**Small ducted quadcopter for indoor filming**

**Who needs it and why**
- Utilities and city works departments film inside pump halls, tunnels and plant rooms, close to people and pipework.
- They buy by tender, in lots with spares, and repair craft in their own stores.
- They fit their own video equipment, so the craft is sold without it.

**Volume and cost**
- 3,000 a year.
- Factory cost of at most 140 euros, without battery and video.

**Size and mass**
- Fits a case tray of 190 x 190 x 70 mm without its pack.
- Payload 0.13 kg: about 35 g of video equipment, the rest battery.
- Take-off mass at most 350 g.

**Flight**
- 2.5-inch class, using stock 63 mm propellers.
- Burst thrust at least three times take-off weight.
- Cruise on 90 W at 14.8 V, for at least 6 minutes on 850 mAh.
- No visible motor shake in the picture.

**Must fit**
- Four-cell packs of 650 to 960 mAh with an XT30 plug.
- Camera 20 mm wide, side screws 16 mm apart, back at most 6 mm behind them; tilt adjustable over 25 degrees.
- Video transmitter 33.5 mm square, 13 mm thick, holes on a 25.5 mm square.
- Two antennas with 2.8 mm stalks.
- USB for set-up.

**Crash loads**
- 100 N rearward on the nose.
- 50 N downward on any motor.
- 40 N pulling at the pack, which must stay on.

**Use and repair**
- Lands on dusty floors; the USB socket must stay clean.
- Propellers and guard are changed in the stores with hand tools, without soldering.
- Both sides must be easy to see in dim halls.

**Maker**
- A mid-sized maker of drones and camera gear, with machining, sheet metal, moulding, printing and board assembly, and regular suppliers of castings, rubber, motors and electronics. It doesn't work carbon laminate.

## Design

Coordinates are in mm: the floor is z = 0, the nose points to -y, and the origin lies midway between the motors.

**1. What the craft must lift and survive**

The 350 g limit less 130 g of payload leaves 220 g. I budget 165 g for the bare craft. The pieces as drawn come to an estimated 188 g, so I size the flight loads on 188 + 130 = 318 g, or 3.12 N. A hover needs 0.78 N from each propeller. Three load cases follow: 100 N on the nose, 50 N on one motor, and the whole 40 N of the pack on one side of its fastening.

**2. Ducts close together lengthwise, apart sideways**

Each ring is 74.6 across outside and 66.4 at the throat, which leaves 1.7 round a 63 mm propeller. The motors stand 75 apart lengthwise, so the rings nearly touch, and 97.5 apart across.

- A square layout with the same 123 diagonal has 87 both ways. Its throats begin at x = 43.5 - 33.2 = 10.3, and a camera cage 29.8 wide would cover 4.6 of each front inlet.
- Here they begin at 15.55, outside the frames' main faces at 14.9. The frames' 2 mm shoulders still reach over by 1.35, and the thin antenna holders lean out higher up.
- A square of 97.5 also clears the cage, but makes the ring group 22.5 longer and heavier.

The pack lies on top. Behind the tail, the 190 tray leaves only about 21.

**3. Motors under the plate, so that the guard comes off alone**

Motors, boards and pack hang on or stand on one main plate, and the guard fits from below. With motors mounted in the guard, changing it would mean unsoldering twelve phase wires. Now it comes away with ten screws and three plugs, and the propellers unscrew from below. All screws are M2 with a 1.3 hexagon socket.

**4. Drive**

- The bought 1404 motors turn at 4600 x 14.8 = 68,000 rpm unloaded. At 45,000 rpm I expect 3 N and 0.020 N m from each propeller.
- Four give 12 N, or 3.8 times the weight.
- The motor is rated 0.012 N m steady and 0.025 peak, so full throttle is for bursts.
- A hover needs 45,000 x √(0.78 / 3) = 23,000 rpm and 0.0052 N m. That is 50 W at the four shafts, leaving 40 W of the 90 for losses, lights and video.
- Full throttle draws about 40 A. The processor holds the pack to the XT30's 30 A peak rating after one second. Thrust then falls to about 12 x (30/40)^⅔ = 9.9 N, or 3.2 times the weight. After a longer time, which the heat test sets, the processor goes down to the plug's continuous 15 A. In the first second the plug carries a third more than its peak rating: its maker must allow that, or the 30 A limit must act at once.

**5. A main plate without carbon**

Carbon laminate is the usual choice, but we don't work it. The plate is 7075-T6, 2.5 thick, with pockets 1.7 deep from below. A channel 7.2 wide under each arm carries the phase wires. It leaves a flange along one side and runs out through the arm's edge on the other.

With 50 N on a motor, the arm bends over the guard's wall 36.8 away: 50 x 36.8 = 1,840 N mm. The section there is 14.3 wide with the channel cut out, and its modulus is 8.7 mm³. That gives 211 MPa with even flanges; the one-sided section is still to be worked out. Local corners may reach 360 MPa, an estimate still to be tested, against a yield near 500.

**6. Boards sunk between the ducts**

One 40 mm board holds the flight controller and all four motor controllers. It lies diamond-wise between the rings, each edge facing its motor. Above the plate, its 6.0 grommets and 1.3 screw heads alone would lift the pack by 7.3.

The board hangs in silicone grommets from a cross-shaped carrier on three hangers. The grommets' long ends, 3.0, face the carrier, so that parts on the board keep clear when the screws squeeze the rubber. The battery plug, current shunts and buzzer sit on a second board in the tail.

**7. A floating camera cradle in a stiff cage**

Two milled 7075 frames, a front bar, a rear bridge and a floor plate form the cage. Inside, two moulded cheeks carry camera and transmitter on four silicone dampers. Bolting the camera to the frames would save pieces, but would pass motor shake straight into the picture. The cheeks clear the frames by 0.9.

At the nose, 100 N at mid-span of the 24.8 bar gives 620 N mm. Its 4.5 hexagon has a modulus of 9.5 mm³, so the stress is 65 MPa. If a single M2 cage screw took the whole load, it would see 100 / 2.07 = 48 MPa in shear.

The camera's upper screw runs in a 30 degree arc slot. The hood slides 2.4 on its two side screws.

**8. Holding the pack**

A hook-and-loop strap runs round two milled anchors screwed into the plate, and a rubber pad grips the pack against sliding. With 40 N on one anchor over its 41 screw pitch, the moment is 410 N mm. The bar is 2.8 x 2.6 at its middle, with a modulus of 3.15 mm³, so the stress is 130 MPa in 6061-T6.

**9. Wires and plugs**

- Three 1.6 mm phase wires lie flat in a sheath under each arm.
- Two leads with thin insulation, 2.4 across, run from the tail to the flight board, where a 470 µF capacitor, glued under the main plate, is wired in.
- Phase, battery and capacitor leads are soldered; everything else plugs in under the board.
- Plugs have two ways for lights, three for the power board, four for satellite module and receiver, and five for video. A lead can't reach a socket with harmful pins.
- The USB socket faces down through the belly plate, and a silicone plug shuts the opening there. Dust would still come in through the vents beside it, so the plug has a stopper that fills the socket's own mouth, at the price of a deeper mould. It suits a socket 5 to 6 tall, which isn't drawn: with 5, the mouth lies at z = 7.9 - 5 = 2.9, and the stopper, which ends at 5.3, enters it by 2.4.

**10. Making 3,000 a year**

The cost aim decides the guard's process. Powder printing needs no tool, but its price returns with every craft; a mould's is spread over 3,000 a year.

- **Guard and side markers:** moulded polycarbonate, for impact. Screws into metal carry a dry locking patch, because liquid threadlocker cracks it.
- **Hood, tail and cap:** moulded PC-ABS. **Cheeks:** glass-filled nylon. **Antenna holders:** TPU, which bends in a crash.
- **Main plate, frames, bridge and anchors:** milled aluminium.
- **Front bar, standoffs, hangers and spacers:** turned. **Floor plate and carrier:** laser-cut sheet.
- **Belly plate:** routed phenolic laminate, an insulating cover under the board.
- **Pad:** die-cut EPDM. **Port plug:** moulded silicone. **Sheaths:** cut PVC channel.
- **Flight board and power board:** FR4, assembled in our own shop.
- **Bought:** screws, motors, propellers, dampers, grommets, strap, light strips, inserts, satellite module, receiver and capacitor.

**11. Order of assembly**

1. Fit the power board to the tail, the satellite module to the cap, and the hangers to the carrier.
2. Build the deck upside down: motors, sheaths, anchors, tail, cap, standoffs, capacitor, carrier and flight board. Solder and test it.
3. Fit inserts, markers, light strips and receiver to the guard.
4. Lower the deck into the guard and screw it down. Plug in the lights and receiver, then close the belly plate.
5. Build cradle and cage, and fix them with two front and two rear screws.
6. Fit hood, antenna holders and propellers, then pad and strap.

For service, the cage comes off by the same four screws, to fit camera and transmitter.

**12. Check against the brief**

| Target | Verdict |
|---|---|
| 190 x 190 x 70 | Met as sold: 172.1 wide, 169.3 long, 60.6 high |
| Take-off mass 350 g | Not shown: 318 g on estimate, without the boards' parts and the leads; these to be added, and first craft to be weighed |
| Payload interfaces, tilt 25° | Transmitter and tilt met, with 13.2 x 34.4 of room and 30° of slot; the camera's 20.0 gap has no play, nor have the 6.0 behind its screws and the antennas' 2.8 bores, so their fit is to be tested |
| Packs of 650 to 960 mAh, XT30 | Not shown: 34 between the strap's legs and 63 from cage to plug, to be compared with packs on sale, as is the strap's length |
| Burst thrust 3 times weight | To be tested; calculated 3.8, then 3.2 at 30 A; to keep 3 there, take-off mass must stay under 336 g |
| Cruise at 90 W | To be tested |
| 6 minutes | To be tested; 12.6 Wh x 0.85 / 90 W = 7.1 min |
| Nose 100 N | Bar passes at 65 MPa against a yield near 275, and a screw at 48 against 0.58 x 240 = 139 for even soft steel; whole cage to be tested |
| Motor 50 N | To be tested, with the inserts' pull-out |
| Pack 40 N | Anchor passes at 130 MPa, also against 275; strap closure, and the pad's grip in a lengthwise pull, to be tested |
| Steady picture | To be tested |
| Clean USB socket | To be tested in dust, and for shake that the plug passes round the board's grommets; the stopper, 8.5 x 2.7, presses into a mouth of 8.34 x 2.56, so it is 0.16 and 0.14 oversize |
| Repair without soldering | Met for propellers; met for the guard, whose spares are sold with inserts, markers, lights and receiver fitted |
| Visible sides | Orange markers and light strips; to be tested in a dim hall |
| 140 euros | Not costed; moulded guard, single flight board and bought motors serve it, but pieces, moulds and labour must be priced before release |

**Weak spots, all still open**

- The aluminium plate is one reason why the estimate exceeds my 165 g budget. If the bare craft weighs over 220 g, the plate must be lightened first.
- Changing a motor needs a soldering iron; buyers must be asked whether their stores can do that.
- The motors' rail has no fuse, since a blown one would drop the craft. A short in the leads could thus start a fire; a fusible link that carries the motors' 48 A peak is to be worked out.
- Heat in both boards and the XT30 during long full throttle must be measured. It could burn a hand or set off the pack, so the processor goes down, after a time which that test sets, to the plug's continuous 15 A; 12 x (15/40)^⅔ = 6.2 N still lifts twice the weight.
- The arms first ring at an estimated 215 Hz. A hover turns at 383 Hz, but lower speeds pass through the resonance. If the picture shows it, the arms must be stiffened or the idle speed kept above 215 x 60 = 12,900 rpm.

design.py (build123d, millimetres) builds the pieces and their assembly, and ends with product, the parts list, where each made piece names the folder of its shop programs. Its other words: bodies: what moves as one, the first standing still; joins: how the copies of a body hold; joints: a tree, each at 0 in the pose drawn; holds_by: the pair that keeps a setting, or hand, or load; loose: taken away before the rest moves; stops: copies that meet at the end of a range; cables: drawn only; order: each copy with the way it comes from, and how far; show: about six seconds of the product at work; in_place: wound, tied or threaded where it sits; yearly: how many are made in a year; spec: the ratings, loads, sizes and flows of such a product; drives: what moves each axis; tools: tool points with their payload; balances: it walks, flies, swims or balances. Part 1 of 2:

FILE: design.py
"""2.5-inch ducted pusher quadcopter for filming, as sold without video system. The nose points to -y, its left side to +x."""

import functools
import math

from build123d import *


# ---------------------------------------------------------------- layout
MOTOR_X, MOTOR_Y = 48.75, 37.5
CORNERS = [(1, -1), (-1, -1), (-1, 1), (1, 1)]  # front left, front right, rear right, rear left
MOTORS = [(sx * MOTOR_X, sy * MOTOR_Y) for sx, sy in CORNERS]
SIDES = (1, -1)
PLATE_TOP, PLATE_T = 26, 2.5
PLATE_LOW = PLATE_TOP - PLATE_T
M2, M2_CLEAR, M2_PILOT, M2_PITCH = 2, 2.2, 1.6, 0.4
HEAD_D, HEAD_H, SUNK_D, SINK_D, KEY = 3.5, 1.3, 3.8, 3.9, 1.3
INSERT_KNURL, INSERT_BITE, INSERT_L, HOOD_INSERT_L = 3.4, 0.4, 4, 3  # brass heat-set inserts M2
INSERT_HOLE = INSERT_KNURL - INSERT_BITE
INSERT_SEAT = (INSERT_HOLE / 2, INSERT_HOLE / 2 - 0.04)  # radii at mouth and floor

# ---------------------------------------------------------------- guard
DECK_TOP, DECK_LOW, RIM_TOP, RIM_LOW, DUCT_LOW, SKIRT_LOW = 11.2, 9, 10.7, 7.3, 4.6, 3.3
RING_R, THROAT_R, LIP_R, DUCT_WALL, RIM_WALL = 37.3, 33.2, 3.4, 1.5, 1.5
SIDE_WAIST, REAR_WAIST, FRONT_WAIST, FRONT_FLAT = 75, 64, 69.5, 20
SKIRT_X, SKIRT_RAMP = 32.5, 4.5
DRAFT = 1
NOSE_TOP = [(7, -80), (11, -76.6), (15.6, -72.3), (19, -69.4), (19, -68.6)]
NOSE_LOW = [(8.4, -73.6), (10, -71.6), (12.6, -69.9), (17, -69.2), (17, -68.6)]
NOSE_LAND = 1.2  # upright, for the gate
NOSE_POCKETS, NOSE_POCKET = 4, dict(w=2.4, rib=1.1, front=-78.2, length=4.4, depth=1.6)
NOSE_ROOM = ((7.6, -72.2), (7.5, -72.1))  # half width and front of its hollow, below and above
BAY_X, BAY_START, BAY_END, BAY_WALL, BAY_BLEND = 23.4, -24.8, 49, 1.65, 0.9
BAY_SIDE, BAY_TIPS = 43, (22.4, 25.3)  # the opening passes over the flight board, and its leads before and behind
POST, POST_D, POST_BLEND = (17.3, -18.2), 6.2, (1.3, 2.6)
CAGE_FOOT, CAGE_FOOT_D, CAGE_FOOT_SEAT = (14.7, -64.5), 7, 7.7
REAR_FOOT, FOOT_D, FOOT_WALL = (16.5, 59.5), 6.4, 1.4
SIDE_FOOT, SIDE_FOOT_SIZE = (40.3, 0), (7, 4.3)  # oblong, to leave the light strip's lead a way between foot and duct
BELLY_PITCH, BELLY_BOSS_D = 29.5, 2 * INSERT_KNURL
BELLY_SCREWS = [(0, -BELLY_PITCH), (BELLY_PITCH, 0), (-BELLY_PITCH, 0)]
STANDOFFS = [(0, BELLY_PITCH), (9.6, 46.5), (-9.6, 46.5)]
STANDOFF_D = 3.6
TRIANGLE = [(60.6, 0, 0.6), (70.2, -5.2, 0.6), (70.2, 5.2, 0.6)]
TRIANGLE_SINK, MARKER_PLAY, MARKER_FLANGE = 0.6, 0.15, (0.6, 1.2)
STRIP_T, STRIP_H, STRIP_END, STRIP_NOTCH = 1.6, 2.7, 40, (3, 2.2)
STRIP_INSET, WAIST_WALL = RING_R - THROAT_R - DUCT_WALL + 0.03, 1.4  # the wall behind the strip

# ---------------------------------------------------------------- plates and what stands on them
ARM = [(24, 2, 1.5), (47.4, 28.8, 1.5), (49.8, 29.5, 1), (56.8, 36.4, 1), (54.8, 46.2, 0.8), (47.7, 46.3, 1), (40.7, 38.8, 1), (40.3, 36.1, 1.5)]
ARM_NOTCH, ARM_NOTCH_R = 7.5, 1.5
PLATE_FRONT = [(9.5, -12.5, 1.5), (13.6, -21.2, 1.5), (19.6, -21.2, 1), (21.4, -19.8, 1.1)]
PLATE_REAR = [(18.3, 17.2, 1.1), (18.3, 35.8, 1.5), (23.1, 38, 1), (23.1, 43.4, 1), (13.3, 49, 3), (13.3, 71.2, 0.5), (9, 71.2, 0.5), (7, 68.2, 1.1)]
MOTOR_PCD, MOTOR_HOLE = 9, 5
# the underside's pockets leave flanges along the arms and ribs across the middle
POCKET_DEPTH, POCKET_R, CHANNEL = 1.7, 2.2, dict(w=7.2, start=7.4, length=37.2)
POCKETS = [(0, -2, 24, 5), (0, 10, 23, 6.4), *[(side * 9.5, 30, 12, 26) for side in SIDES], (0, 52.4, 21, 5)]  # middle, width and length
ANCHOR_X, ANCHOR_Y, ANCHOR_PITCH = 20.4, 20.5, 41
ANCHOR_W, ANCHOR_FOOT, ANCHOR_CORNER, BAR_W, BAR_L, BAR_LOW = 4.6, 3, 1.1, 2.8, 23, 2.6
ANCHOR_SIDE = [(23.2, 0), (23.2, ANCHOR_FOOT, 0.5), (17.8, ANCHOR_FOOT, 1.1), (15.4, 6.2, 0.5), (11.5, 6.2, 0.5), (10, 5.2, 1.1)]
ANCHOR_ARCH = [(16.6, 0), (13.6, BAR_LOW, 1.1)]
TAIL_SCREW = (9.5, 67.5)
XT30_Y, XT30 = 59.7, (10.2, 5.2)  # XT30 plug
PAD_T = 1.5
PAD = [(7, -0.5, 1), (12, 3.8, 1), (12, 36, 1), (6.5, 41, 1), (3, 41, 0.5), (3, 36, 0.5), (7, 32.5, 1), (7, 7, 1), (4.7, 4.6, 1)]
STRAP_Y, STRAP_W, STRAP_T, STRAP_TOP, STRAP_LEG, STRAP_TIP = 23.8, 14.5, 1.2, 46.2, 17.6, -6.8
STITCH, STITCH_PITCH, STITCH_INSET = (1.5, 0.4, 0.5), 2.4, 1.1
WIRE_D, WIRE_PITCH, WIRE_TURN = 1.6, 1.65, 38  # the motor's own leads, 24 AWG in silicone; they turn down inside the bay's wall, so far from the motor
SHEATH = dict(w=6, h=2.2, wall=0.5, length=24, start=12)
BELLY_T, BELLY_SIDE, BELLY_TIP = 1.5, 52, 33
BELLY_LOW = SKIRT_LOW - BELLY_T
BELLY_VENT, PORT = (13, 2.6, (11.5, 17)), (13.5, 7.5)  # the port passes the body of a USB-C plug
PORT_R, PLUG = 2.5, dict(flange=1, flange_t=0.8, bead=0.25, bead_h=0.8, wall=1, tab=4, tab_w=6, ridge=0.5, stopper=(8.5, 2.7), stopper_h=3.5, tongue=(7, 1))  # the stopper presses into a USB-C mouth of 8.34 x 2.56, round its tongue

# ---------------------------------------------------------------- motor 1404, bought whole and balanced; z runs down from the face on the arm
BASE_D, BASE_T, BASE_CORE_D, SCALLOP_AT, SCALLOP_R = 12.6, 2.5, 6.9, 6.6, 2.6
STATOR_D, STATOR_H, STATOR_BORE, STATOR_TOP, TEETH = 14, 4, 6.2, -4.5, 9
TOOTH = dict(root=3.75, tip=6.4, w=1.2, shoe=31)
COIL = dict(start=3.9, end=6.15, w=(2.5, 3.6), over=1)
TUBE_END, MOTOR_PLAY = -9, 0.05
BELL_D, RING_BORE, RING_TOP = 17.8, 16.6, -3.3
MAGNETS, MAGNET = 12, dict(t=1.1, angle=25, top=-4.2, h=4.6, bed=0.1)
BELL_RIM_LOW, BELL_WEB, BELL_SEAT, BELL_HUB_D, BELL_HUB_TOP = -10.9, -10.1, -11.9, 8, -9.4
BELL_WINDOWS, BELL_WINDOW = 4, dict(r=6.1, w=2, angle=46)
SHAFT_D, SHAFT_TOP, CLIP_D, CLIP_T, STUB_D, STUB_L = 2, 1.5, 4, 0.6, 1.5, 3

# ---------------------------------------------------------------- propeller, bought, as the crash spare that it is; z runs down from the bell
# With a pitch of 43 it takes 0.02 N m and gives 3 N at 45,000 rpm, and its roots then carry 19 MPa.
PROP_D, BLADES, HUB_D, HUB_H, PROP_PCD = 63, 3, 8.6, 5, 5
# radius, angle, chord, share of the chord that leads, thickness, trailing edge; the first sections flare into the hub
BLADE = [(2.2, 12, 6.6, 0.49, 3.7, 2.6), (4.4, 21, 6.2, 0.47, 2.5, 1.2), (7, 28, 7.8, 0.46, 1.55, 0.5), (11, 27, 11, 0.45, 1.15, 0.3), (16, 23, 12.7, 0.46, 0.9, 0.3), (21, 18, 11.7, 0.46, 0.75, 0.3),
         (26.5, 14.5, 10.2, 0.47, 0.6, 0.3), (29.5, 13, 9.2, 0.46, 0.55, 0.3), (PROP_D / 2 - 0.3, 12, 7, 0.35, 0.5, 0.3)]
AEROFOIL = [(0, 0.8, 0), (0.3, 1.65, 1.4), (0.6, 0.6, 1.6), (1, 0, 0)]  # poles behind the nose, as shares of chord, thickness and camber
BLADE_Z, CAMBER, PROP_POSE = -2.4, 0.035, 30

# ---------------------------------------------------------------- camera cage; outlines are (y, z, corner radius)
FRAME_IN, FRAME_OUT, SHOULDER_X, FRAME_FOOT_X, FRAME_LOW = 12.4, 14.9, 16.9, 19.8, 12.7
FRAME_NOSE = [(-80.3, FRAME_LOW), (-83.3, 17.8), (-73.6, 44), (-60, 46)]
FRAME_CHAMFER = 0.9
FRAME_FOOT_Y, FRAME_FOOT_H, FRAME_FOOT_CHAMFER = (-21.2, -15), 3.3, 1.7
FRAME = FRAME_NOSE + [(-56.5, 44.6, 1.5), (-45, 46.2, 1), (-41.5, 44, 1.5), (-23, 44, 1.5), (-19, 46.3, 1), (-6, 46.3, 1), (-6, 40.5, 1), (-9, 37.6), (FRAME_FOOT_Y[1], 33.3, 2),
                      (FRAME_FOOT_Y[1], PLATE_TOP), (-26, PLATE_TOP, 1.5), (-30.5, FRAME_LOW, 1)]
FRAME_WINDOWS = [[(-68.2, 41.3), (-61.3, 42.3), (-57.4, 38.9), (-51.2, 36.6), (-51.2, 31.9), (-57, 32.9), (-71.6, 31.2)],  # clears the head of the camera's upper screw at every tilt
                 [(-73.5, 27.2), (-54.2, 29.4), (-58.6, 15.6), (-74.3, 15.6), (-76.3, 19.6)],
                 [(-48.6, 27.6), (-38.2, 27.6), (-36.2, 33.6), (-45, 34.4)]]
LOUVRES, LOUVRE_PITCH, LOUVRE_GAP, LOUVRE_LOW, LOUVRE_Y, LOUVRE_LEAN = 2, 4.8, 4, 18, (-52.4, -41.4), 0.35
FRAME_SLOTS = [((-52, 15.6), (-44.3, 15.6), 2.2), ((-31, 25.3), (-33.9, 18), 1.6), ((-19.4, 42.3), (-20.6, 37.4), 2.2)]
SHOULDER, SHOULDER_SLOPE = [(-57.6, 8), (-49, 33.2), (-24.6, 33.2), (-24.6, 8)], 60
LUG_Y, LUG_H, LUG_CHAMFER = (-71, -60), 2.9, 1.2
BAR_AT, BAR_D, BAR_HEX = (-79, 16.2), 4.4, (4.5, 13)
HOOD_SCREW, HOOD_TRAVEL = (-51.5, 42.2), 1.2
GUIDE_PITCH, GUIDE_Z, GUIDE_PEG, GUIDE_ENTRY = 10.5, 41, (2, 1.6), 3.2  # a peg on each of the hood's tabs runs in a bayonet slot of the frame
GUIDE = (HOOD_SCREW[0] + GUIDE_PITCH, GUIDE_Z)
HOLDER_SCREW, SIDE_DAMPER, BRIDGE_SCREW = (-26, 40.8), (-31.6, 38.4), (-9, 42.3)
BRIDGE_T = 3.6
BRIDGE = [(FRAME_IN, 40.4), (FRAME_IN, 46.3), (5, 52.8, 0.5)]
BRIDGE_WINDOW = [(11.4, 44.2, 0.85), (4.2, 50.7, 1)]
DAMPER = dict(d=5.5, ball=3, neck_d=3, neck=1.5, head=1, bore=1)
DAMPER_SEAT_D = 6
FLOOR_T, FLOOR_DAMPER = 1.5, (4, -50.7)
FLOOR = [(SHOULDER_X, LUG_Y[0] + 1, 1), (SHOULDER_X, LUG_Y[1] - 1, 1), (8.5, -55, 2), (8.5, -46.7, 2)]
FLOOR_WINDOW = (0, -60.5, 12, 8)

# The cradle takes a camera 20 wide with its screws 16 apart and at most 6 before its back, and a transmitter 33.5 square and 13 thick by the lower holes of its 25.5 mm square.
# Both go in while the cage is off the craft (four screws): the camera's screws through the windows, the transmitter's through the lowest louvre and behind the frame.
CHEEK_T, CAMERA_X, CHEEK_JOG = 1.5, 10, (-55.1, -53)
VTX_X = FRAME_IN - DAMPER["ball"] - CHEEK_T
CHEEK_LOW, CHEEK_CHIN = FRAME_LOW + DAMPER["ball"], 16.7
TAB_X, TAB_W = 0.9, 6.6
TAB_FRONT = FLOOR_DAMPER[1] - TAB_W / 2
# The cradle floats: the cheek's top edge dips under the hood's tab, and rises only behind the jog
CHEEK = [(-72.3, CHEEK_CHIN, 1), (-72.6, 24, 1), (-69.5, 30, 1), (-69, 42, 1), (-65.5, 42, 1), (-62.5, 38.9, 1), (-57, 38.6, 1), (-50, 37.1, 1), (-42, 38.5, 1), (-38, 42.6, 1), (-15, 42.6, 1), (-8.6, 37, 1), (-8.6, 29, 1),
         (-14.6, 27.5, 1), (-14.6, CHEEK_LOW, 1), (TAB_FRONT, CHEEK_LOW), (TAB_FRONT, 17.7, 1), (-52.2, 20, 1), (-52.2, 22.5, 1), (-50.8, 27.5, 1), (-56, 30.2, 1), (-66, 31.4, 1), (-67, 26.5, 1), (-62.3, 25.2, 1),
         (-58.6, 22.2, 1), (-58.6, 19, 1), (-60.5, CHEEK_CHIN, 1)]
CAMERA_PIVOT, CAMERA_ARC, CAMERA_TILT = (-62, 20.6), 16, 30
VTX_SCREWS, VTX_PITCH, VTX_BOSS = (-30.25, LOUVRE_LOW + LOUVRE_GAP / 2), 25.5, (4.6, 1.3)
CHEEK_SLOTS = [((y, 23.5), (y + 3, 31.5), 4) for y in (-38, -31, -24)]
SPACERS = [(-49.6, 21), (-11.2, 33)]

# y, then half width and height of the crown and of the shoulder, and the height of the brim
HOOD = [(-76.4, 3.9, 50, 9.1, 46.1, 45.6), (-62.3, 4.6, 53.3, 11, 48.1, 47.2), (-45.2, 8.1, 54.1, 13.1, 50.2, 48.9)]
HOOD_T, HOOD_BRIM, HOOD_CUT = 1.15, 19, 46
HOOD_PLAN = [(3.9, -75.4), (9.7, -71.7), (11.8, -70), (14.7, -47.7), (10.6, -47.7), (8, -46.2), (5.6, -46.2), (4.2, -47.6)]
HOOD_VENT = [(0.55, -61.5), (3.5, -61.5), (4.1, -49.6), (0.55, -49.6)]
HOOD_WINDOW = [(4.6, -62), (9.9, -60.3), (10.9, -52.5), (7.8, -50.4), (5.2, -49.6)]
HOOD_TAB_T, HOOD_BOSS_D, HOOD_TAB_LOW, HOOD_TAB_R = 1.4, 5.4, 39.4, 4  # the tab's front corner is rounded to clear the floating cheek
HOOD_TAB = [(-58, 55), (-57.7, HOOD_TAB_LOW, HOOD_TAB_R), (GUIDE[0] + 1.6, HOOD_TAB_LOW, 1), (GUIDE[0] + 1.6, GUIDE_Z + 1.6, 1), (HOOD_PLAN[3][1], 44.6), (HOOD_PLAN[3][1], 55)]

HOLDER_T, HOLDER_KNEE, HOLDER_LEAN, BLADE_T = 1.5, 46.4, 0.585, 2.5
HOLDER = [(-57.5, 43.4), (-57.5, 44.8), (-48.3, 46.9), (-45.2, 47.2), (-35.6, 56.2), (-31.6, 60.6), (-30.3, 60), (-31.3, 56.2), (-42, 46.8), (-37.5, 45.2), (-33.6, 49.3), (-32.4, 48.6), (-35.3, 45.4),
          (-24, 46.2), (-13, 46), (-8.3, 50.8), (-6.4, 50.4), (-6.9, 45.9), (-6.9, 37.2), (-10.9, 38.5), (-14.3, 41), (-16.8, 35), (-23.4, 35.3), (-27.5, 34.2), (-39.6, 34.4), (-44, 35.3), (-48.2, 38.3), (-53.6, 39.8)]
HOLDER_OUT = FRAME_OUT + HOLDER_T
HOLDER_FLAT = (-22.5, -13.9)  # here it doesn't lean, and a key reaches the rear cage screw
HOLDER_WINDOW = [(-38.7, 42.7), (-28.4, 43.2), (-28.7, 35.5), (-35, 35.5), (-38.6, 38.9)]
SOCKET_AT, SOCKET_RAKE, SOCKET_L, SOCKET_R, STALK_D = (-33.3, 51.8), 43.5, 5, 3, 2.8

# ---------------------------------------------------------------- tail
TAIL_X, TAIL_WALL, TAIL_FLOOR, TAIL_FOOT = 13.3, 1.2, 12.6, 6
CAP_AT, CAP_SLOPE, CAP_L, CAP_T = (71.4, 25.4), 15, 14.6, 1.3
CAP = Location((0, *CAP_AT), (-CAP_SLOPE, 0, 0))
CAP_END = (CAP_AT[0] + CAP_L * math.cos(math.radians(CAP_SLOPE)), CAP_AT[1] - CAP_L * math.sin(math.radians(CAP_SLOPE)))
TAIL_CHIN = [(CAP_END[0], 19.6), (75, 13)]
TAIL = [(49.5, PLATE_LOW), (CAP_AT[0], PLATE_LOW), CAP_AT, CAP_END, *TAIL_CHIN, (74.6, TAIL_FOOT), (69.5, TAIL_FOOT), (69.3, TAIL_FLOOR), (49.8, TAIL_FLOOR)]
TAIL_ROOM = [(48, 30), (84.4, 30), (84.1, 20.16), (73.8, 13.66), (73.5, 7.2), (70.6, 7.2), (70.4, TAIL_FLOOR + TAIL_WALL), (48, TAIL_FLOOR + TAIL_WALL)]
BOSS_D = 4.2
CAP_SCREW, CAP_PILOT = (10.8, 6.4), 5.3
DOME_BASE = [(6.9, -2.7), (8.9, 0.8), (8.9, CAP_L)]
DOME_TOP, DOME_H = [(5.9, 0.6), (6.8, 1.8), (6.8, 14)], 5.9
DOME_ROOM = ([(6.2, -1.2), (7.6, 1), (7.6, 13.4)], [(5.4, 1.1), (6, 2), (6, 12.9)], 4.7)
GPS_Y = 7
T_SCREW, T_HOLDER_X, T_EAR_T, T_BASE_T, T_HOLE, T_HOLE_D = 72, 12.4, 1.5, 1.4, (82.8, 8.2), 1.6
T_EAR = [(75, TAIL_FOOT - T_BASE_T), (75, 10.3), (77.5, 9.6), (79, 10.2), (86, 10.2), (84, 6.3), (79.5, 6.3), (77.4, 7.6), (77, TAIL_FOOT - T_BASE_T)]

# ---------------------------------------------------------------- boards
FC_SIDE, FC_T, FC_PITCH, FC_HOLE, FC_CORNER, FC_Z, FC_TURN = 40, 1.6, 25.5, 3, 9.4, 7.9, 45  # 25.5 mm stack pattern
FC_PHASE_PITCH, FC_PAD_ROW, LEAD_HOLE, LEAD_PAD = 4, 18.4, 2.5, 3.5
FC_BATTERY, FC_SOCKET, FC_LIGHT, SOCKET_MOUTH = [(17.9, 8.4), (8.4, 17.9)], (7.1, 7.8), (16.6, 8.6), (2.5, 0.9)  # flat sockets on the underside; the mouth lies so far out and down
GROMMET = dict(d=4.4, h=6, above=3)  # its long end stands on the board, and keeps the processor clear of the carrier when the screw squeezes it
CARRIER_LOW, CARRIER_T, CARRIER_W, HANGERS = FC_Z + FC_T + GROMMET["above"], 2, 4.6, [(0, -7.5), (8, 3.6), (-8, 3.6)]
CARRIER_TOP = CARRIER_LOW + CARRIER_T
POWER_Z, POWER_T, POWER_SCREW = 15.3, 1, (8.4, 58)
POWER = [(11.3, 50, 1), (11.3, 64, 1), (6.2, 64, 1), (6.2, 73, 1)]
POWER_PADS, POWER_PAD_Y, SIGNAL_PADS = 6, 52.2, (9.7, 52.9)
CAPACITOR = dict(d=10, length=16, y=33.2, pitch=5)
CAPACITOR_Z, CAPACITOR_PADS = PLATE_LOW - CAPACITOR["d"] / 2, (4.1, 20.2)
RECEIVER_Y = 55.5


# ---------------------------------------------------------------- sketches
def profile(plane, points):
    """A polygon on the plane; a third number rounds that corner."""
    with BuildSketch() as sketch:
        with BuildLine():
            if any(len(p) > 2 for p in points):
                FilletPolyline(*[p[:2] for p in points], radius=[p[2] if len(p) > 2 else 0 for p in points], close=True)
            else:
                Polyline(*points, close=True)
        make_face()
    return plane * sketch.sketch


def both(half):
    """The points of one side, then their mirror images."""
    return list(half) + [(-p[0], *p[1:]) for p in reversed(half)]


def pair(point):
    return [(side * point[0], *point[1:]) for side in SIDES]


def level(z):
    return Plane.XY.offset(z)


def flank(x):
    return Plane.YZ.offset(x)


def other_side(part):
    with BuildPart() as mirrored:
        add(mirror(part, Plane.YZ, mode=Mode.PRIVATE))
    return mirrored.part


def slot(plane, start, end, width):
    with BuildSketch() as sketch:
        SlotCenterPoint(((start[0] + end[0]) / 2, (start[1] + end[1]) / 2), end, width)
    return plane * sketch.sketch


def diamond(side, tip_x, tip_y):
    """A square on its corner, with the corners cut off at the tips."""
    corner = side / math.sqrt(2)
    return both([(corner - tip_y, -tip_y, 1.5), (tip_x, tip_x - corner, 1.5), (tip_x, corner - tip_x, 1.5), (corner - tip_y, tip_y, 1.5)])


def waist_radius(along, out):
    """The hollow arc that touches a ring and has its waist so far along and out from the ring's middle."""
    return (along**2 + out**2 - RING_R**2) / (2 * (RING_R - out))


def guard_edge(inset):
    """The guard's left outline from nose to tail, as arcs (start, middle, end), so far inside the rim."""
    front, rear = Vector(MOTOR_X, -MOTOR_Y), Vector(MOTOR_X, MOTOR_Y)
    r_front, r_side, r_rear = waist_radius(MOTOR_X - FRONT_FLAT, FRONT_WAIST - MOTOR_Y), waist_radius(MOTOR_Y, SIDE_WAIST - MOTOR_X), waist_radius(MOTOR_X, REAR_WAIST - MOTOR_Y)
    c_front, c_side, c_rear = Vector(FRONT_FLAT, -FRONT_WAIST - r_front), Vector(SIDE_WAIST + r_side, 0), Vector(0, REAR_WAIST + r_rear)

    def arc(centre, radius, start, end):
        a, b = (start - centre).normalized(), (end - centre).normalized()
        return [centre + way * radius for way in (a, (a + b).normalized(), b)]

    return [arc(c_front, r_front + inset, Vector(FRONT_FLAT, 0), front), arc(front, RING_R - inset, c_front, c_side), arc(c_side, r_side + inset, front, rear),
            arc(rear, RING_R - inset, c_side, c_rear), arc(c_rear, r_rear + inset, rear, Vector(0, 0))]


def guard_plan(z, inset):
    arcs = guard_edge(inset)
    flipped = [[Vector(-p.X, p.Y) for p in arc] for arc in arcs]
    with BuildSketch(level(z)) as sketch:
        with BuildLine():
            for arc in arcs[:-1] + flipped[:-1] + [[arcs[-1][0], arcs[-1][2], flipped[-1][0]]]:
                ThreePointArc(*arc)
            Line(arcs[0][0], flipped[0][0])
        make_face()
    return sketch.sketch


def waist_wall_plan(z, side):
    """Carries the light strip from the front duct across to the rear one."""
    draft = (DECK_LOW - z) * SLOPE
    arcs = [[(side * p.X, p.Y) for p in guard_edge(inset)[2]] for inset in (STRIP_INSET + 0.02 + draft, STRIP_INSET + WAIST_WALL + 0.1 - draft)]
    with BuildSketch(level(z)) as sketch:
        with BuildLine():
            for arc in arcs:
                ThreePointArc(*arc)
            for end in (0, -1):
                Line(arcs[0][end], arcs[1][end])
        make_face()
    return sketch.sketch


def bay_wall_plan(z, side, blend=0.0):
    """One wall of the bay: along the front ring, straight across, and along the rear ring to the tail. blend widens it outward."""
    def on_ring(sy, r, angle):
        return (side * (MOTOR_X - r * math.cos(angle)), sy * (MOTOR_Y - r * math.sin(angle)))

    draft = (z - DECK_TOP) * SLOPE * 0.6
    thick, start, end = BAY_WALL - 2 * draft, math.asin((MOTOR_Y + BAY_START + draft) / RING_R), math.asin((MOTOR_Y - BAY_END + draft) / RING_R)
    with BuildSketch(level(z)) as sketch:
        with BuildLine():
            ends = []
            for half in (thick / 2, -thick / 2 - blend):
                r = RING_R + 0.2 + half
                knee = math.acos((MOTOR_X - BAY_X + half) / r)
                ThreePointArc(*[on_ring(-1, r, a) for a in (start, (start + knee) / 2, knee)])
                Line(on_ring(-1, r, knee), on_ring(1, r, knee))
                ThreePointArc(*[on_ring(1, r, a) for a in (knee, (knee + end) / 2, end)])
                ends.append((on_ring(-1, r, start), on_ring(1, r, end)))
            for a, b in zip(*ends):
                Line(a, b)
        make_face()
    return sketch.sketch


def arm(sx, sy):
    """A motor's place on the plate's underside, with +x along its arm toward the middle."""
    return Location((sx * MOTOR_X, sy * MOTOR_Y, PLATE_LOW), (0, 0, math.degrees(math.atan2(-sy, -sx))))


UP, DOWN = (Align.CENTER, Align.CENTER, Align.MIN), (Align.CENTER, Align.CENTER, Align.MAX)
SLOPE = math.tan(math.radians(DRAFT))


# ---------------------------------------------------------------- guard
@functools.cache
def guard_hollow():
    """The underside is cored out between the ducts, and the rim ends higher outboard, where the light strips lie."""
    with BuildPart() as hollow:
        loft([guard_plan(SKIRT_LOW - 1, RIM_WALL), guard_plan(DECK_LOW, RIM_WALL + 0.1)], ruled=True)
        for side in SIDES:
            ramp = [(SKIRT_X - SKIRT_RAMP / 2, SKIRT_LOW - 2), (SKIRT_X + SKIRT_RAMP, RIM_LOW), (90, RIM_LOW), (90, SKIRT_LOW - 2)]
            extrude(profile(Plane.XZ, [(side * x, z) for x, z in ramp]), amount=90, both=True)
        with Locations(*MOTORS):
            Cone(THROAT_R + DUCT_WALL - DECK_LOW * SLOPE, THROAT_R + DUCT_WALL + SLOPE, DECK_LOW + 1, align=UP, mode=Mode.SUBTRACT)
        loft([profile(level(z), both([(x, y), (x, -FRONT_WAIST + 3)])) for (x, y), z in zip(NOSE_ROOM, (SKIRT_LOW - 0.1, DECK_LOW - 0.2))], ruled=True)
    return hollow.part


@functools.cache
def duct():
    """One duct's bore: a rounded inlet lip, the throat, and a slight flare below it."""
    throat = DECK_TOP - LIP_R
    with BuildPart() as bore:
        with BuildSketch(Plane.XZ):
            with BuildLine():
                Polyline((THROAT_R + LIP_R, DECK_TOP), (THROAT_R + LIP_R, DECK_TOP + 1), (0, DECK_TOP + 1), (0, -1), (THROAT_R + (throat + 1) * SLOPE, -1), (THROAT_R, throat))
                RadiusArc((THROAT_R, throat), (THROAT_R + LIP_R - 0.3, DECK_TOP), LIP_R)
                Line((THROAT_R + LIP_R - 0.3, DECK_TOP), (THROAT_R + LIP_R, DECK_TOP))
            make_face()
        revolve(axis=Axis.Z)
    return bore.part


def bay_blend():
    """The radius at the foot of the left wall, on the ducts' side."""
    out, z = BAY_WALL / 2 + BAY_BLEND - 0.1, DECK_TOP + BAY_BLEND - 0.15
    with BuildPart() as blend:
        extrude(Pos(0, 0, z - PLATE_LOW) * bay_wall_plan(PLATE_LOW, 1, BAY_BLEND), amount=BAY_BLEND + 0.4, dir=(0, 0, -1))
        with Locations(*[(MOTOR_X, side * MOTOR_Y, z) for side in SIDES]):
            Torus(RING_R + 0.2 - out, BAY_BLEND, mode=Mode.SUBTRACT)
        with Locations((BAY_X + out, 0, z)):
            Cylinder(BAY_BLEND, MOTOR_Y, rotation=(90, 0, 0), mode=Mode.SUBTRACT)
    return blend.part


def guard_post():
    """The left one. Its foot blends into the deck, and stays out of the front duct's throat."""
    r, (out, rise) = POST_D / 2, POST_BLEND
    with BuildPart() as post:
        with BuildSketch(Plane.XZ.shift_origin((POST[0], 0, 0)).offset(-POST[1])):
            with BuildLine():
                Polyline((r, DECK_TOP + rise), (r - 0.2, PLATE_LOW), (0, PLATE_LOW), (0, DECK_LOW + 0.1), (r + out + 0.1, DECK_LOW + 0.1), (r + out, DECK_TOP - 0.1))
                TangentArc((r, DECK_TOP + rise), (r + out, DECK_TOP - 0.1), tangent=(0.03, -1))
            make_face()
        revolve(axis=Axis((*POST, 0), (0, 0, 1)))
        with Locations((*MOTORS[0], DECK_LOW)):
            Cone(THROAT_R + 0.35, THROAT_R + 0.5, DECK_TOP + rise - DECK_LOW, align=UP, mode=Mode.SUBTRACT)
    return post.part


def make_guard():
    with BuildPart() as guard:
        loft([guard_plan(SKIRT_LOW, (RIM_TOP - SKIRT_LOW) * SLOPE), guard_plan(RIM_TOP, 0), guard_plan(DECK_TOP, 0.35)], ruled=True)
        loft([profile(level(SKIRT_LOW), both(NOSE_LOW)), *[profile(level(z), both(NOSE_TOP)) for z in (RIM_TOP - NOSE_LAND, RIM_TOP)],
              profile(level(DECK_TOP), both([(x - 0.3, min(y + 0.3, NOSE_TOP[-1][1])) for x, y in NOSE_TOP]))], ruled=True)
        for side in SIDES:
            ramp = [(SKIRT_X - 5, SKIRT_LOW - 1), (SKIRT_X + 1, DUCT_LOW), (90, DUCT_LOW), (90, SKIRT_LOW - 1)]
            extrude(profile(Plane.XZ, [(side * x, z) for x, z in ramp]), amount=90, both=True, mode=Mode.SUBTRACT)
        add(guard_hollow(), mode=Mode.SUBTRACT)
        for side in SIDES:
            loft([waist_wall_plan(z, side) for z in (DUCT_LOW, DECK_LOW + 0.3)], ruled=True)
        with Locations(*pair((SIDE_WAIST - STRIP_INSET - WAIST_WALL / 2, 0, DUCT_LOW))):
            Box(2 * WAIST_WALL, *STRIP_NOTCH, align=UP, mode=Mode.SUBTRACT)
        # feet, and bosses for the belly plate
        for places, d, low in [(pair(REAR_FOOT), FOOT_D, 0), (pair(CAGE_FOOT), CAGE_FOOT_D, 0), (BELLY_SCREWS + STANDOFFS[:1], BELLY_BOSS_D, SKIRT_LOW)]:
            with Locations(*[(x, y, low) for x, y in places]):
                Cone(d / 2 - 0.2, d / 2, DECK_LOW + 0.3 - low, align=UP)
        with BuildSketch(level(DECK_LOW)):
            with Locations(*pair(SIDE_FOOT)):
                SlotOverall(*SIDE_FOOT_SIZE)
        extrude(amount=-DECK_LOW, taper=DRAFT)
        with Locations(*pair((CAGE_FOOT[0], 1.5 - FRONT_WAIST, DECK_LOW + 0.3))):  # webs from the front feet to the rim
            Cone(1.3, 1.45, DECK_LOW - SKIRT_LOW, align=DOWN)
        with Locations(*MOTORS):
            add(duct(), mode=Mode.SUBTRACT)
        # the bay's walls and posts carry the main plate
        for side in SIDES:
            loft([bay_wall_plan(z, side) for z in (DECK_TOP - 0.5, PLATE_LOW)], ruled=True)
        for part in (bay_blend(), guard_post()):
            add([part, other_side(part)])
        extrude(profile(level(DECK_LOW), diamond(BAY_SIDE, *BAY_TIPS)), amount=PLATE_LOW - DECK_LOW, dir=(0, 0, 1), mode=Mode.SUBTRACT)
        # pockets leave ribs on the nose
        with BuildSketch(level(DECK_TOP)):
            with Locations((0, NOSE_POCKET["front"] + NOSE_POCKET["length"] / 2)), GridLocations(NOSE_POCKET["w"] + NOSE_POCKET["rib"], 0, NOSE_POCKETS, 1):
                RectangleRounded(NOSE_POCKET["w"], NOSE_POCKET["length"], 0.4)
        extrude(amount=-NOSE_POCKET["depth"], taper=2 * DRAFT, mode=Mode.SUBTRACT)
        extrude(slot(level(DECK_TOP), *pair(FLOOR_DAMPER), DAMPER["d"] + 1.5), amount=DECK_TOP - DECK_LOW, dir=(0, 0, -1), mode=Mode.SUBTRACT)
        for side in SIDES:
            extrude(profile(level(DECK_TOP), [(side * x, *rest) for x, *rest in TRIANGLE]), amount=DECK_TOP - DECK_LOW, dir=(0, 0, -1), mode=Mode.SUBTRACT)
        # cored holes
        with Locations(*pair((*POST, PLATE_LOW))):
            Cone(*INSERT_SEAT[::-1], INSERT_L, align=DOWN, mode=Mode.SUBTRACT)
            Cone(1.15, 1.3, 11, align=DOWN, mode=Mode.SUBTRACT)
        with Locations(*[(x, y, SKIRT_LOW) for x, y in BELLY_SCREWS]):
            Cone(*INSERT_SEAT, INSERT_L, align=UP, mode=Mode.SUBTRACT)
            Cone(1.3, 1.15, DECK_LOW - SKIRT_LOW, align=UP, mode=Mode.SUBTRACT)
        with Locations(*pair(REAR_FOOT)):
            Cone(FOOT_D / 2 - FOOT_WALL - 0.2, FOOT_D / 2 - FOOT_WALL - 0.4, DECK_LOW, align=UP, mode=Mode.SUBTRACT)
        with BuildSketch():
            with Locations(*pair(SIDE_FOOT)):
                SlotOverall(*[size - 2 * FOOT_WALL for size in SIDE_FOOT_SIZE])
        extrude(amount=DECK_LOW, taper=DRAFT * 0.6, mode=Mode.SUBTRACT)
        with Locations(*pair(CAGE_FOOT)):
            Cone(2, 1.9, CAGE_FOOT_SEAT, align=UP, mode=Mode.SUBTRACT)
        with Locations(*STANDOFFS, *pair(CAGE_FOOT)):
            Cone(M2_CLEAR / 2 + DECK_TOP * SLOPE * 0.6, M2_CLEAR / 2, DECK_TOP, align=UP, mode=Mode.SUBTRACT)
    return guard.part


def make_marker():
    """The orange insert: pushed up into the guard's side web, and glued by its flange."""
    with BuildPart() as marker:
        extrude(offset(profile(level(DECK_LOW), TRIANGLE), -MARKER_PLAY, mode=Mode.PRIVATE), amount=DECK_TOP - TRIANGLE_SINK - DECK_LOW, dir=(0, 0, 1))
        extrude(offset(profile(level(DECK_LOW), TRIANGLE), MARKER_FLANGE[0], mode=Mode.PRIVATE), amount=MARKER_FLANGE[1], dir=(0, 0, -1))
    return marker.part


def make_light_strip():
    """Stuck under the rim, round both ducts of one side."""
    with BuildPart() as strip:
        with BuildSketch(level(RIM_LOW)):
            with BuildLine():
                ends = []
                for inset in (STRIP_INSET, STRIP_INSET - STRIP_T):
                    r, (front, waist, rear) = RING_R - inset, guard_edge(inset)[1:4]
                    x, y = MOTOR_X - (MOTOR_X - STRIP_END) * r / RING_R, MOTOR_Y + math.sqrt(1 - ((MOTOR_X - STRIP_END) / RING_R) ** 2) * r
                    ThreePointArc((x, -y), front[1], front[2])
                    ThreePointArc(*waist)
                    ThreePointArc(rear[0], rear[1], (x, y))
                    ends.append(((x, -y), (x, y)))
                for a, b in zip(*ends):
                    Line(a, b)
            make_face()
        extrude(amount=STRIP_H, dir=(0, 0, -1))
    return strip.part


# ---------------------------------------------------------------- plates
ANCHOR_SCREWS = [(side * ANCHOR_X, ANCHOR_Y + end * ANCHOR_PITCH / 2) for side in SIDES for end in SIDES]
BASE_HOLES = [(dx * MOTOR_PCD / 2, dy * MOTOR_PCD / 2) for dx, dy in ((1, 0), (0, 1), (-1, 0), (0, -1))]
PROP_HOLES = pair((PROP_PCD / 2, 0))
MOTOR_SCREWS = [(x + dx, y + dy) for x, y in MOTORS for dx, dy in BASE_HOLES]
FC_PLACE = Location((0, 0, FC_Z), (0, 0, FC_TURN))
FC_HOLES = [(sx * FC_PITCH / 2, sy * FC_PITCH / 2) for sx, sy in CORNERS]
STACK_R = FC_PITCH / math.sqrt(2)
STACK = [(STACK_R, 0), (0, -STACK_R), (-STACK_R, 0), (0, STACK_R)]


def plate_pockets():
    """Seen from above: a channel along each arm, which takes the phase wires, and the pockets under the deck."""
    with BuildSketch() as sketch:
        with Locations(*[Pos(0, 0, -PLATE_LOW) * arm(*corner) * Pos(CHANNEL["start"] + CHANNEL["length"] / 2, 0) for corner in CORNERS]):
            SlotOverall(CHANNEL["length"], CHANNEL["w"])
        for x, y, width, length in POCKETS:
            with Locations((x, y)):
                RectangleRounded(width, length, POCKET_R)
    return sketch.sketch


def make_main_plate():
    """The shop has no carbon laminate: 7075, pocketed from below, is as stiff at the same thickness (the arms first ring at 215 Hz)"""
    front_arm = [(x, -y, r) for x, y, r in reversed(ARM)]
    with BuildPart() as plate:
        extrude(profile(level(PLATE_LOW), both(PLATE_FRONT + front_arm + ARM + PLATE_REAR)), amount=PLATE_T, dir=(0, 0, 1))
        with BuildSketch(level(PLATE_LOW)):
            with Locations(*[tuple((arm(*corner) * Pos(0, side * ARM_NOTCH)).position)[:2] for corner in CORNERS for side in SIDES]):
                Circle(ARM_NOTCH_R)
            with Locations((0, XT30_Y)):
                RectangleRounded(XT30[0] + 0.8, XT30[1] + 0.8, 1.1)
        extrude(amount=PLATE_T, mode=Mode.SUBTRACT)
        with Locations(level(PLATE_TOP)):
            with Locations(*MOTORS):
                Hole(MOTOR_HOLE / 2)
            with Locations(*MOTOR_SCREWS, *pair(POST), *pair(TAIL_SCREW)):
                Hole(M2_CLEAR / 2)
            with Locations(*ANCHOR_SCREWS):
                Hole(M2 / 2)
            with Locations(*STANDOFFS, *HANGERS):
                CounterSinkHole(M2_CLEAR / 2, SINK_D / 2, counter_sink_angle=90)
        extrude(level(PLATE_LOW) * plate_pockets(), amount=POCKET_DEPTH, mode=Mode.SUBTRACT)
    return plate.part


def make_belly_plate():
    """Only a cover."""
    length, width, rows = BELLY_VENT
    with BuildPart() as plate:
        extrude(profile(level(BELLY_LOW), diamond(BELLY_SIDE, BELLY_TIP, BELLY_TIP)), amount=BELLY_T, dir=(0, 0, 1))
        with BuildSketch(level(BELLY_LOW)):
            for row in rows:
                with PolarLocations(row, 4, start_angle=FC_TURN):
                    SlotOverall(length, width, rotation=90)
            RectangleRounded(*PORT, PORT_R, rotation=FC_TURN)
        extrude(amount=BELLY_T, mode=Mode.SUBTRACT)
        with Locations(*[Location((x, y, BELLY_LOW), (180, 0, 0)) for x, y in BELLY_SCREWS + STANDOFFS[:1]]):
            CounterSinkHole(M2_CLEAR / 2, SINK_D / 2, counter_sink_angle=90)
    return plate.part


CARRIER_HALF = [(CARRIER_W / 2, -STACK_R - 2.4, 2), (CARRIER_W / 2, -CARRIER_W / 2, 4), (STACK_R + 2.4, -CARRIER_W / 2, 2), (STACK_R + 2.4, CARRIER_W / 2, 2), (HANGERS[1][0] + 5, CARRIER_W / 2, 2),
                (HANGERS[1][0] + 1.6, HANGERS[1][1] + 3, 2), (CARRIER_W / 2, HANGERS[1][1] + 3, 2), (CARRIER_W / 2, STACK_R + 2.4, 2)]


def make_carrier():
    """A cross on three hangers under the main plate. The flight board hangs from it, so that deck, motors and board are wired as one, with the guard off"""
    with BuildPart() as carrier:
        extrude(profile(Plane.XY, both(CARRIER_HALF)), amount=CARRIER_T, dir=(0, 0, 1))
        with Locations(*STACK):
            Hole(M2 / 2)
        with Locations(*[upward(x, y, 0) for x, y in HANGERS]):
            CounterSinkHole(M2_CLEAR / 2, SINK_D / 2, counter_sink_angle=90)
    return carrier.part


def make_port_plug():
    """Keeps dirt out of the USB socket: its stopper fills the socket's mouth, and its bead springs out behind the belly plate. The pull tab ends over a vent, where a nail gets behind it."""
    def section(z, grow):
        with BuildSketch(level(z)) as sketch:
            RectangleRounded(PORT[0] + 2 * grow, PORT[1] + 2 * grow, PORT_R + grow)
        return sketch.sketch

    with BuildPart() as plug:
        extrude(section(0, PLUG["flange"]), amount=-PLUG["flange_t"])
        tip = PORT[0] / 2 + PLUG["flange"] + PLUG["tab"]
        extrude(profile(Plane.XY, [(0, -PLUG["tab_w"] / 2), (tip, -PLUG["tab_w"] / 2, 1.5), (tip, PLUG["tab_w"] / 2, 1.5), (0, PLUG["tab_w"] / 2)]), amount=PLUG["flange_t"], dir=(0, 0, -1))
        with BuildSketch(level(-PLUG["flange_t"])):
            with Locations((tip - 1, 0)):
                SlotOverall(PLUG["tab_w"] - 1.6, 1, rotation=90)
        extrude(amount=-PLUG["ridge"], taper=10)
        extrude(section(0, 0), amount=BELLY_T)
        loft([section(BELLY_T, 0), section(BELLY_T + PLUG["bead"], PLUG["bead"]), section(BELLY_T + PLUG["bead_h"], 0)], ruled=True)
        extrude(section(0, -PLUG["wall"]), amount=BELLY_T + PLUG["bead_h"], mode=Mode.SUBTRACT)
        with BuildSketch():
            SlotOverall(*PLUG["stopper"])
            Rectangle(*PLUG["tongue"], mode=Mode.SUBTRACT)
        extrude(amount=PLUG["stopper_h"])
    return plug.part


ANCHOR_OUTLINE = both(ANCHOR_SIDE) + [(-y, *rest) for y, *rest in ANCHOR_ARCH] + ANCHOR_ARCH[::-1]
ANCHOR_END = ANCHOR_SIDE[0][0]
ANCHOR_PLAN = both([(ANCHOR_W / 2 - ANCHOR_CORNER, -ANCHOR_END), (ANCHOR_W / 2, ANCHOR_CORNER - ANCHOR_END), (ANCHOR_W / 2, ANCHOR_END - ANCHOR_CORNER), (ANCHOR_W / 2 - ANCHOR_CORNER, ANCHOR_END)])
PAD_OUTLINE = [(-x, y, r) for x, y, r in reversed(PAD)] + PAD


def make_anchor():
    """A bridge for the strap; its origin lies on the plate, between its screws."""
    with BuildPart() as anchor:
        extrude(profile(flank(-ANCHOR_W / 2), ANCHOR_OUTLINE), amount=ANCHOR_W, dir=(1, 0, 0))
        with Locations((ANCHOR_W / 2 - BAR_W, 0, 0)):
            Box(ANCHOR_W, BAR_L, 20, align=(Align.MAX, Align.CENTER, Align.CENTER), mode=Mode.SUBTRACT)
        extrude(profile(Plane.XY, ANCHOR_PLAN), amount=10, dir=(0, 0, 1), mode=Mode.INTERSECT)
        with Locations(*[(0, end * ANCHOR_PITCH / 2, ANCHOR_FOOT) for end in SIDES]):
            Hole(M2_CLEAR / 2)
    return anchor.part


def make_battery_pad():
    with BuildPart() as pad:
        extrude(profile(Plane.XY, PAD_OUTLINE), amount=PAD_T, dir=(0, 0, 1))
    return pad.part


def band(points, radius):
    """The side view of webbing that follows the points."""
    with BuildSketch(Plane.XZ.offset(-STRAP_Y)) as sketch:
        with BuildLine():
            FilletPolyline(*points, radius=radius)
            offset(amount=STRAP_T / 2, side=Side.BOTH)
        make_face()
    return sketch.sketch


STRAP_OUT = ANCHOR_X + ANCHOR_W / 2 + STRAP_T / 2
STRAP_UNDER, STRAP_JOIN = PLATE_TOP + BAR_LOW - STRAP_T / 2, PLATE_TOP + 4.5
TAB_PATH = [(STRAP_OUT, STRAP_JOIN + STRAP_T), (STRAP_OUT - 0.5, 37), (STRAP_OUT - 2.3, 43.6), (STRAP_LEG, STRAP_TOP + STRAP_T), (STRAP_TIP - 1, STRAP_TOP + STRAP_T)]

def make_strap():
    """Hook-and-loop webbing: sewn round the right anchor, over the battery's room, and under the left anchor."""
    sewn = [(-STRAP_LEG - 0.5, 40), (-STRAP_OUT, 32.5), (-STRAP_OUT, STRAP_UNDER), (-STRAP_LEG - 0.6, STRAP_UNDER), (-STRAP_LEG - 0.6, 36)]
    loop = [(-STRAP_LEG - 0.6, 35), (-STRAP_LEG - 0.6, STRAP_TOP), (STRAP_LEG - 0.6, STRAP_TOP), (STRAP_LEG - 0.6, 37)]
    turn = [(STRAP_LEG - 0.6, 38), (STRAP_LEG - 0.6, STRAP_UNDER), (STRAP_OUT, STRAP_UNDER), (STRAP_OUT, STRAP_JOIN)]
    with BuildPart() as strap:
        for points, radius in ((sewn, 0.7), (loop, 3), (turn, 0.7)):
            extrude(band(points, radius), amount=STRAP_W / 2, both=True)
    return strap.part


def make_strap_tab():
    """The strap's stitched free end, laid back over the top."""
    with BuildPart() as tab:
        extrude(band(TAB_PATH, 6), amount=STRAP_W / 2, both=True)
        with BuildSketch():
            with Locations((STRAP_TIP + 25, STRAP_Y)):
                SlotOverall(50, STRAP_W + 0.02)
        extrude(amount=60, mode=Mode.INTERSECT)
        with BuildLine(Plane.XZ.offset(-STRAP_Y), mode=Mode.PRIVATE) as seam:
            FilletPolyline(*TAB_PATH, radius=6)
        path = seam.wire()
        for k in range(1, int((path.length - STRAP_W / 2) / STITCH_PITCH)):
            at = k * STITCH_PITCH / path.length
            with Locations(Plane(path @ at, x_dir=path % at, z_dir=Vector(0, 1, 0).cross(path % at))):
                with GridLocations(0, STRAP_W - 2 * STITCH_INSET, 1, 2):
                    with Locations((0, 0, STRAP_T / 2)):
                        Box(*STITCH, mode=Mode.SUBTRACT)
        with Locations((STRAP_TIP + STRAP_W / 2, STRAP_Y, STRAP_TOP + 1.5 * STRAP_T)), PolarLocations(STRAP_W / 2 - STITCH_INSET, 9, start_angle=90, angular_range=180, endpoint=True):
            Box(*STITCH, rotation=(0, 0, 90), mode=Mode.SUBTRACT)
    return tab.part


def sheath_section():
    w, h, wall = SHEATH["w"] / 2, SHEATH["h"], SHEATH["wall"]
    return [(w, 0), (w, -h), (-w, -h), (-w, 0), (wall - w, 0), (wall - w, wall - h), (w - wall, wall - h), (w - wall, 0)]


def make_sheath():
    """Stuck into the arm's channel, over the three phase wires. It ends before the bay's wall, which keeps them in the channel from there."""
    with BuildPart() as sheath:
        extrude(profile(Plane.YZ, sheath_section()), amount=SHEATH["length"], dir=(1, 0, 0))
    return sheath.part


# ---------------------------------------------------------------- motor
def make_motor_base():
    with BuildPart() as base:
        Cylinder(BASE_CORE_D / 2, -STATOR_TOP, align=DOWN)
        Cylinder(STATOR_BORE / 2, -TUBE_END, align=DOWN)
        Cylinder(BASE_D / 2, BASE_T, align=DOWN)
        # scallops between the four lugs show the windings and let the wires out
        with PolarLocations(SCALLOP_AT, 4, start_angle=45):
            Cylinder(SCALLOP_R, BASE_T, align=DOWN, mode=Mode.SUBTRACT)
        Hole((SHAFT_D + MOTOR_PLAY) / 2)
        with Locations(*BASE_HOLES):
            Cylinder(M2 / 2, BASE_T, align=DOWN, mode=Mode.SUBTRACT)
    return base.part


def make_stator():
    """Nine-tooth stack, epoxy coated."""
    with BuildPart() as stator:
        with BuildSketch(level(STATOR_TOP)):
            Circle(TOOTH["root"])
            with PolarLocations((TOOTH["root"] + TOOTH["tip"]) / 2, TEETH):
                Rectangle(TOOTH["tip"] - TOOTH["root"] + 0.4, TOOTH["w"])
            Circle(STATOR_BORE / 2, mode=Mode.SUBTRACT)
        extrude(amount=-STATOR_H)
        for k in range(TEETH):
            shoe = [(TOOTH["tip"], STATOR_TOP), (STATOR_D / 2, STATOR_TOP), (STATOR_D / 2, STATOR_TOP - STATOR_H), (TOOTH["tip"], STATOR_TOP - STATOR_H)]
            revolve(profile(Plane.XZ.rotated((0, 0, k * 360 / TEETH - TOOTH["shoe"] / 2)), shoe), Axis.Z, TOOTH["shoe"])
    return stator.part


def make_winding():
    """Nine coils and the wire that runs from one to the next."""
    middle = STATOR_TOP - STATOR_H / 2
    with BuildPart() as coil:
        for x, w, over in ((COIL["start"], COIL["w"][0], COIL["over"] * 0.7), (COIL["end"] - 0.2, COIL["w"][1], COIL["over"])):
            with BuildSketch(flank(x)):
                with Locations((0, middle)):
                    RectangleRounded(w, STATOR_H + 2 * over, w * 0.36)
        loft(ruled=True)
        with Locations((0, 0, middle)):
            Box(STATOR_D, TOOTH["w"], STATOR_H, mode=Mode.SUBTRACT)
    with BuildPart() as winding:
        with PolarLocations(0, TEETH):
            add(coil.part)
        with Locations((0, 0, STATOR_TOP + 0.05)):
            Cylinder(COIL["start"] + 0.6, 0.4, align=UP)
            Cylinder(COIL["start"] + 0.15, 0.4, align=UP, mode=Mode.SUBTRACT)
    return winding.part


def make_shaft():
    """With its clip, and the stub that centres the propeller."""
    r, stub, end, clip = SHAFT_D / 2, STUB_D / 2 - 0.01, BELL_SEAT - STUB_L, MOTOR_PLAY + CLIP_T
    with BuildPart() as shaft:
        revolve(profile(Plane.XZ, [(0, SHAFT_TOP), (r - 0.15, SHAFT_TOP), (r, SHAFT_TOP - 0.15), (r, clip), (CLIP_D / 2, clip), (CLIP_D / 2, MOTOR_PLAY), (r, MOTOR_PLAY),
                                   (r, BELL_SEAT), (stub, BELL_SEAT), (stub, end + 0.2), (stub - 0.2, end), (0, end)]), Axis.Z)
    return shaft.part


def make_magnet_ring():
    """Twelve magnets in their bed of glue."""
    outer, top, low = RING_BORE / 2, MAGNET["top"], MAGNET["top"] - MAGNET["h"]
    with BuildPart() as magnets:
        for turn, angle, thick in [(0, 360, MAGNET["bed"])] + [(k * 360 / MAGNETS, MAGNET["angle"], MAGNET["t"]) for k in range(MAGNETS)]:
            revolve(profile(Plane.XZ.rotated((0, 0, turn)), [(outer, top), (outer, low), (outer - thick, low), (outer - thick, top)]), Axis.Z, angle)
    return magnets.part


def make_bell():
    """With its flux ring."""
    bore, hub, inside, outside = SHAFT_D / 2, BELL_HUB_D / 2, RING_BORE / 2, BELL_D / 2
    with BuildPart() as bell:
        revolve(profile(Plane.XZ, [(bore, TUBE_END), (bore + 0.45, TUBE_END), (bore + 0.45, BELL_HUB_TOP), (hub, BELL_HUB_TOP), (hub, BELL_WEB), (inside, BELL_WEB), (inside, RING_TOP), (outside - 0.2, RING_TOP),
                                   (outside, RING_TOP - 0.2), (outside, BELL_RIM_LOW), (outside - 0.2, BELL_RIM_LOW - 0.2), (hub + 0.8, BELL_RIM_LOW - 0.2), (hub, BELL_SEAT), (bore, BELL_SEAT)]), Axis.Z)
        with BuildSketch(level(TUBE_END)):
            for k in range(BELL_WINDOWS):
                SlotArc(CenterArc((0, 0), BELL_WINDOW["r"], (k + 0.5) * 360 / BELL_WINDOWS - BELL_WINDOW["angle"] / 2, BELL_WINDOW["angle"], mode=Mode.PRIVATE), BELL_WINDOW["w"])
        extrude(amount=BELL_SEAT, mode=Mode.SUBTRACT)
        with Locations(*PROP_HOLES):
            Hole(M2 / 2, 20)  # propeller face: two M2, 5 apart
    return bell.part


def aerofoil(row, side):
    """The poles of a section's back (side 1), face (-1) or camber line (0), from the nose to the trailing edge."""
    _, angle, chord, lead, thick, edge = row
    cos, sin = math.cos(math.radians(angle)), math.sin(math.radians(angle))
    return [((lead - along) * chord * cos, BLADE_Z + (lead - along) * chord * sin + (CAMBER * chord * (arch - 0.75) + side * (share * thick + along**2 * edge) / 2) / cos)
            for along, share, arch in [(0, 0, 0)] + AEROFOIL]


def blade_section(row):
    """Round at the nose, which is the higher edge. Its centroid lies on the radial line, so that spinning only stretches the blade."""
    back, face = (aerofoil(row, side) for side in SIDES)
    with BuildSketch(flank(row[0])) as sketch:
        with BuildLine():
            Bezier(*back)
            Bezier(*face)
            Line(back[-1], face[-1])
        make_face()
    return sketch.sketch


@functools.cache
def make_propeller_ccw():
    with BuildPart() as blade:
        loft([blade_section(row) for row in BLADE])
    with BuildPart() as propeller:
        Cone(HUB_D / 2, HUB_D / 2 - HUB_H * SLOPE, HUB_H, rotation=(0, 0, 180 / BLADES), align=DOWN)
        with PolarLocations(0, BLADES):
            add(blade.part)
        Hole(STUB_D / 2)
        with Locations(*PROP_HOLES):
            Hole(M2_CLEAR / 2 - 0.05)
    return propeller.part


def make_propeller_cw():
    with BuildPart() as propeller:
        add(mirror(make_propeller_ccw(), Plane.XZ, mode=Mode.PRIVATE))
    return propeller.part


# ---------------------------------------------------------------- camera cage
def louvre(k):
    z = LOUVRE_LOW + k * LOUVRE_PITCH
    return [(y + LOUVRE_LEAN * (z + dz - LOUVRE_LOW), z + dz) for y, dz in ((LOUVRE_Y[0], 0), (LOUVRE_Y[1], 0), (LOUVRE_Y[1], LOUVRE_GAP), (LOUVRE_Y[0], LOUVRE_GAP))]


FRAME_OPENINGS = FRAME_WINDOWS + [louvre(k) for k in range(LOUVRES)]
FRAME_LUG = [(LUG_Y[0], 8), (LUG_Y[1], 8), (LUG_Y[1], FRAME_LOW + LUG_H), (LUG_Y[0], FRAME_LOW + LUG_H)]
HOOD_REACH = HOOD_TRAVEL - (M2_CLEAR - M2) / 2
HOOD_SLOT = ((HOOD_SCREW[0] - HOOD_REACH, HOOD_SCREW[1]), (HOOD_SCREW[0] + HOOD_REACH, HOOD_SCREW[1]), M2_CLEAR)
GUIDE_SLOTS = [((GUIDE[0] - HOOD_TRAVEL - 0.2, GUIDE_Z), (GUIDE[0] + GUIDE_ENTRY, GUIDE_Z), M2_CLEAR), ((GUIDE[0] + GUIDE_ENTRY, GUIDE_Z), (GUIDE[0] + GUIDE_ENTRY, GUIDE_Z + 3.2), M2_CLEAR + 0.2)]
FRAME_FOOT = [(y, PLATE_TOP + z) for y, z in ((FRAME_FOOT_Y[0], -1), (FRAME_FOOT_Y[1], -1), (FRAME_FOOT_Y[1], FRAME_FOOT_H), (FRAME_FOOT_Y[0], FRAME_FOOT_H))]
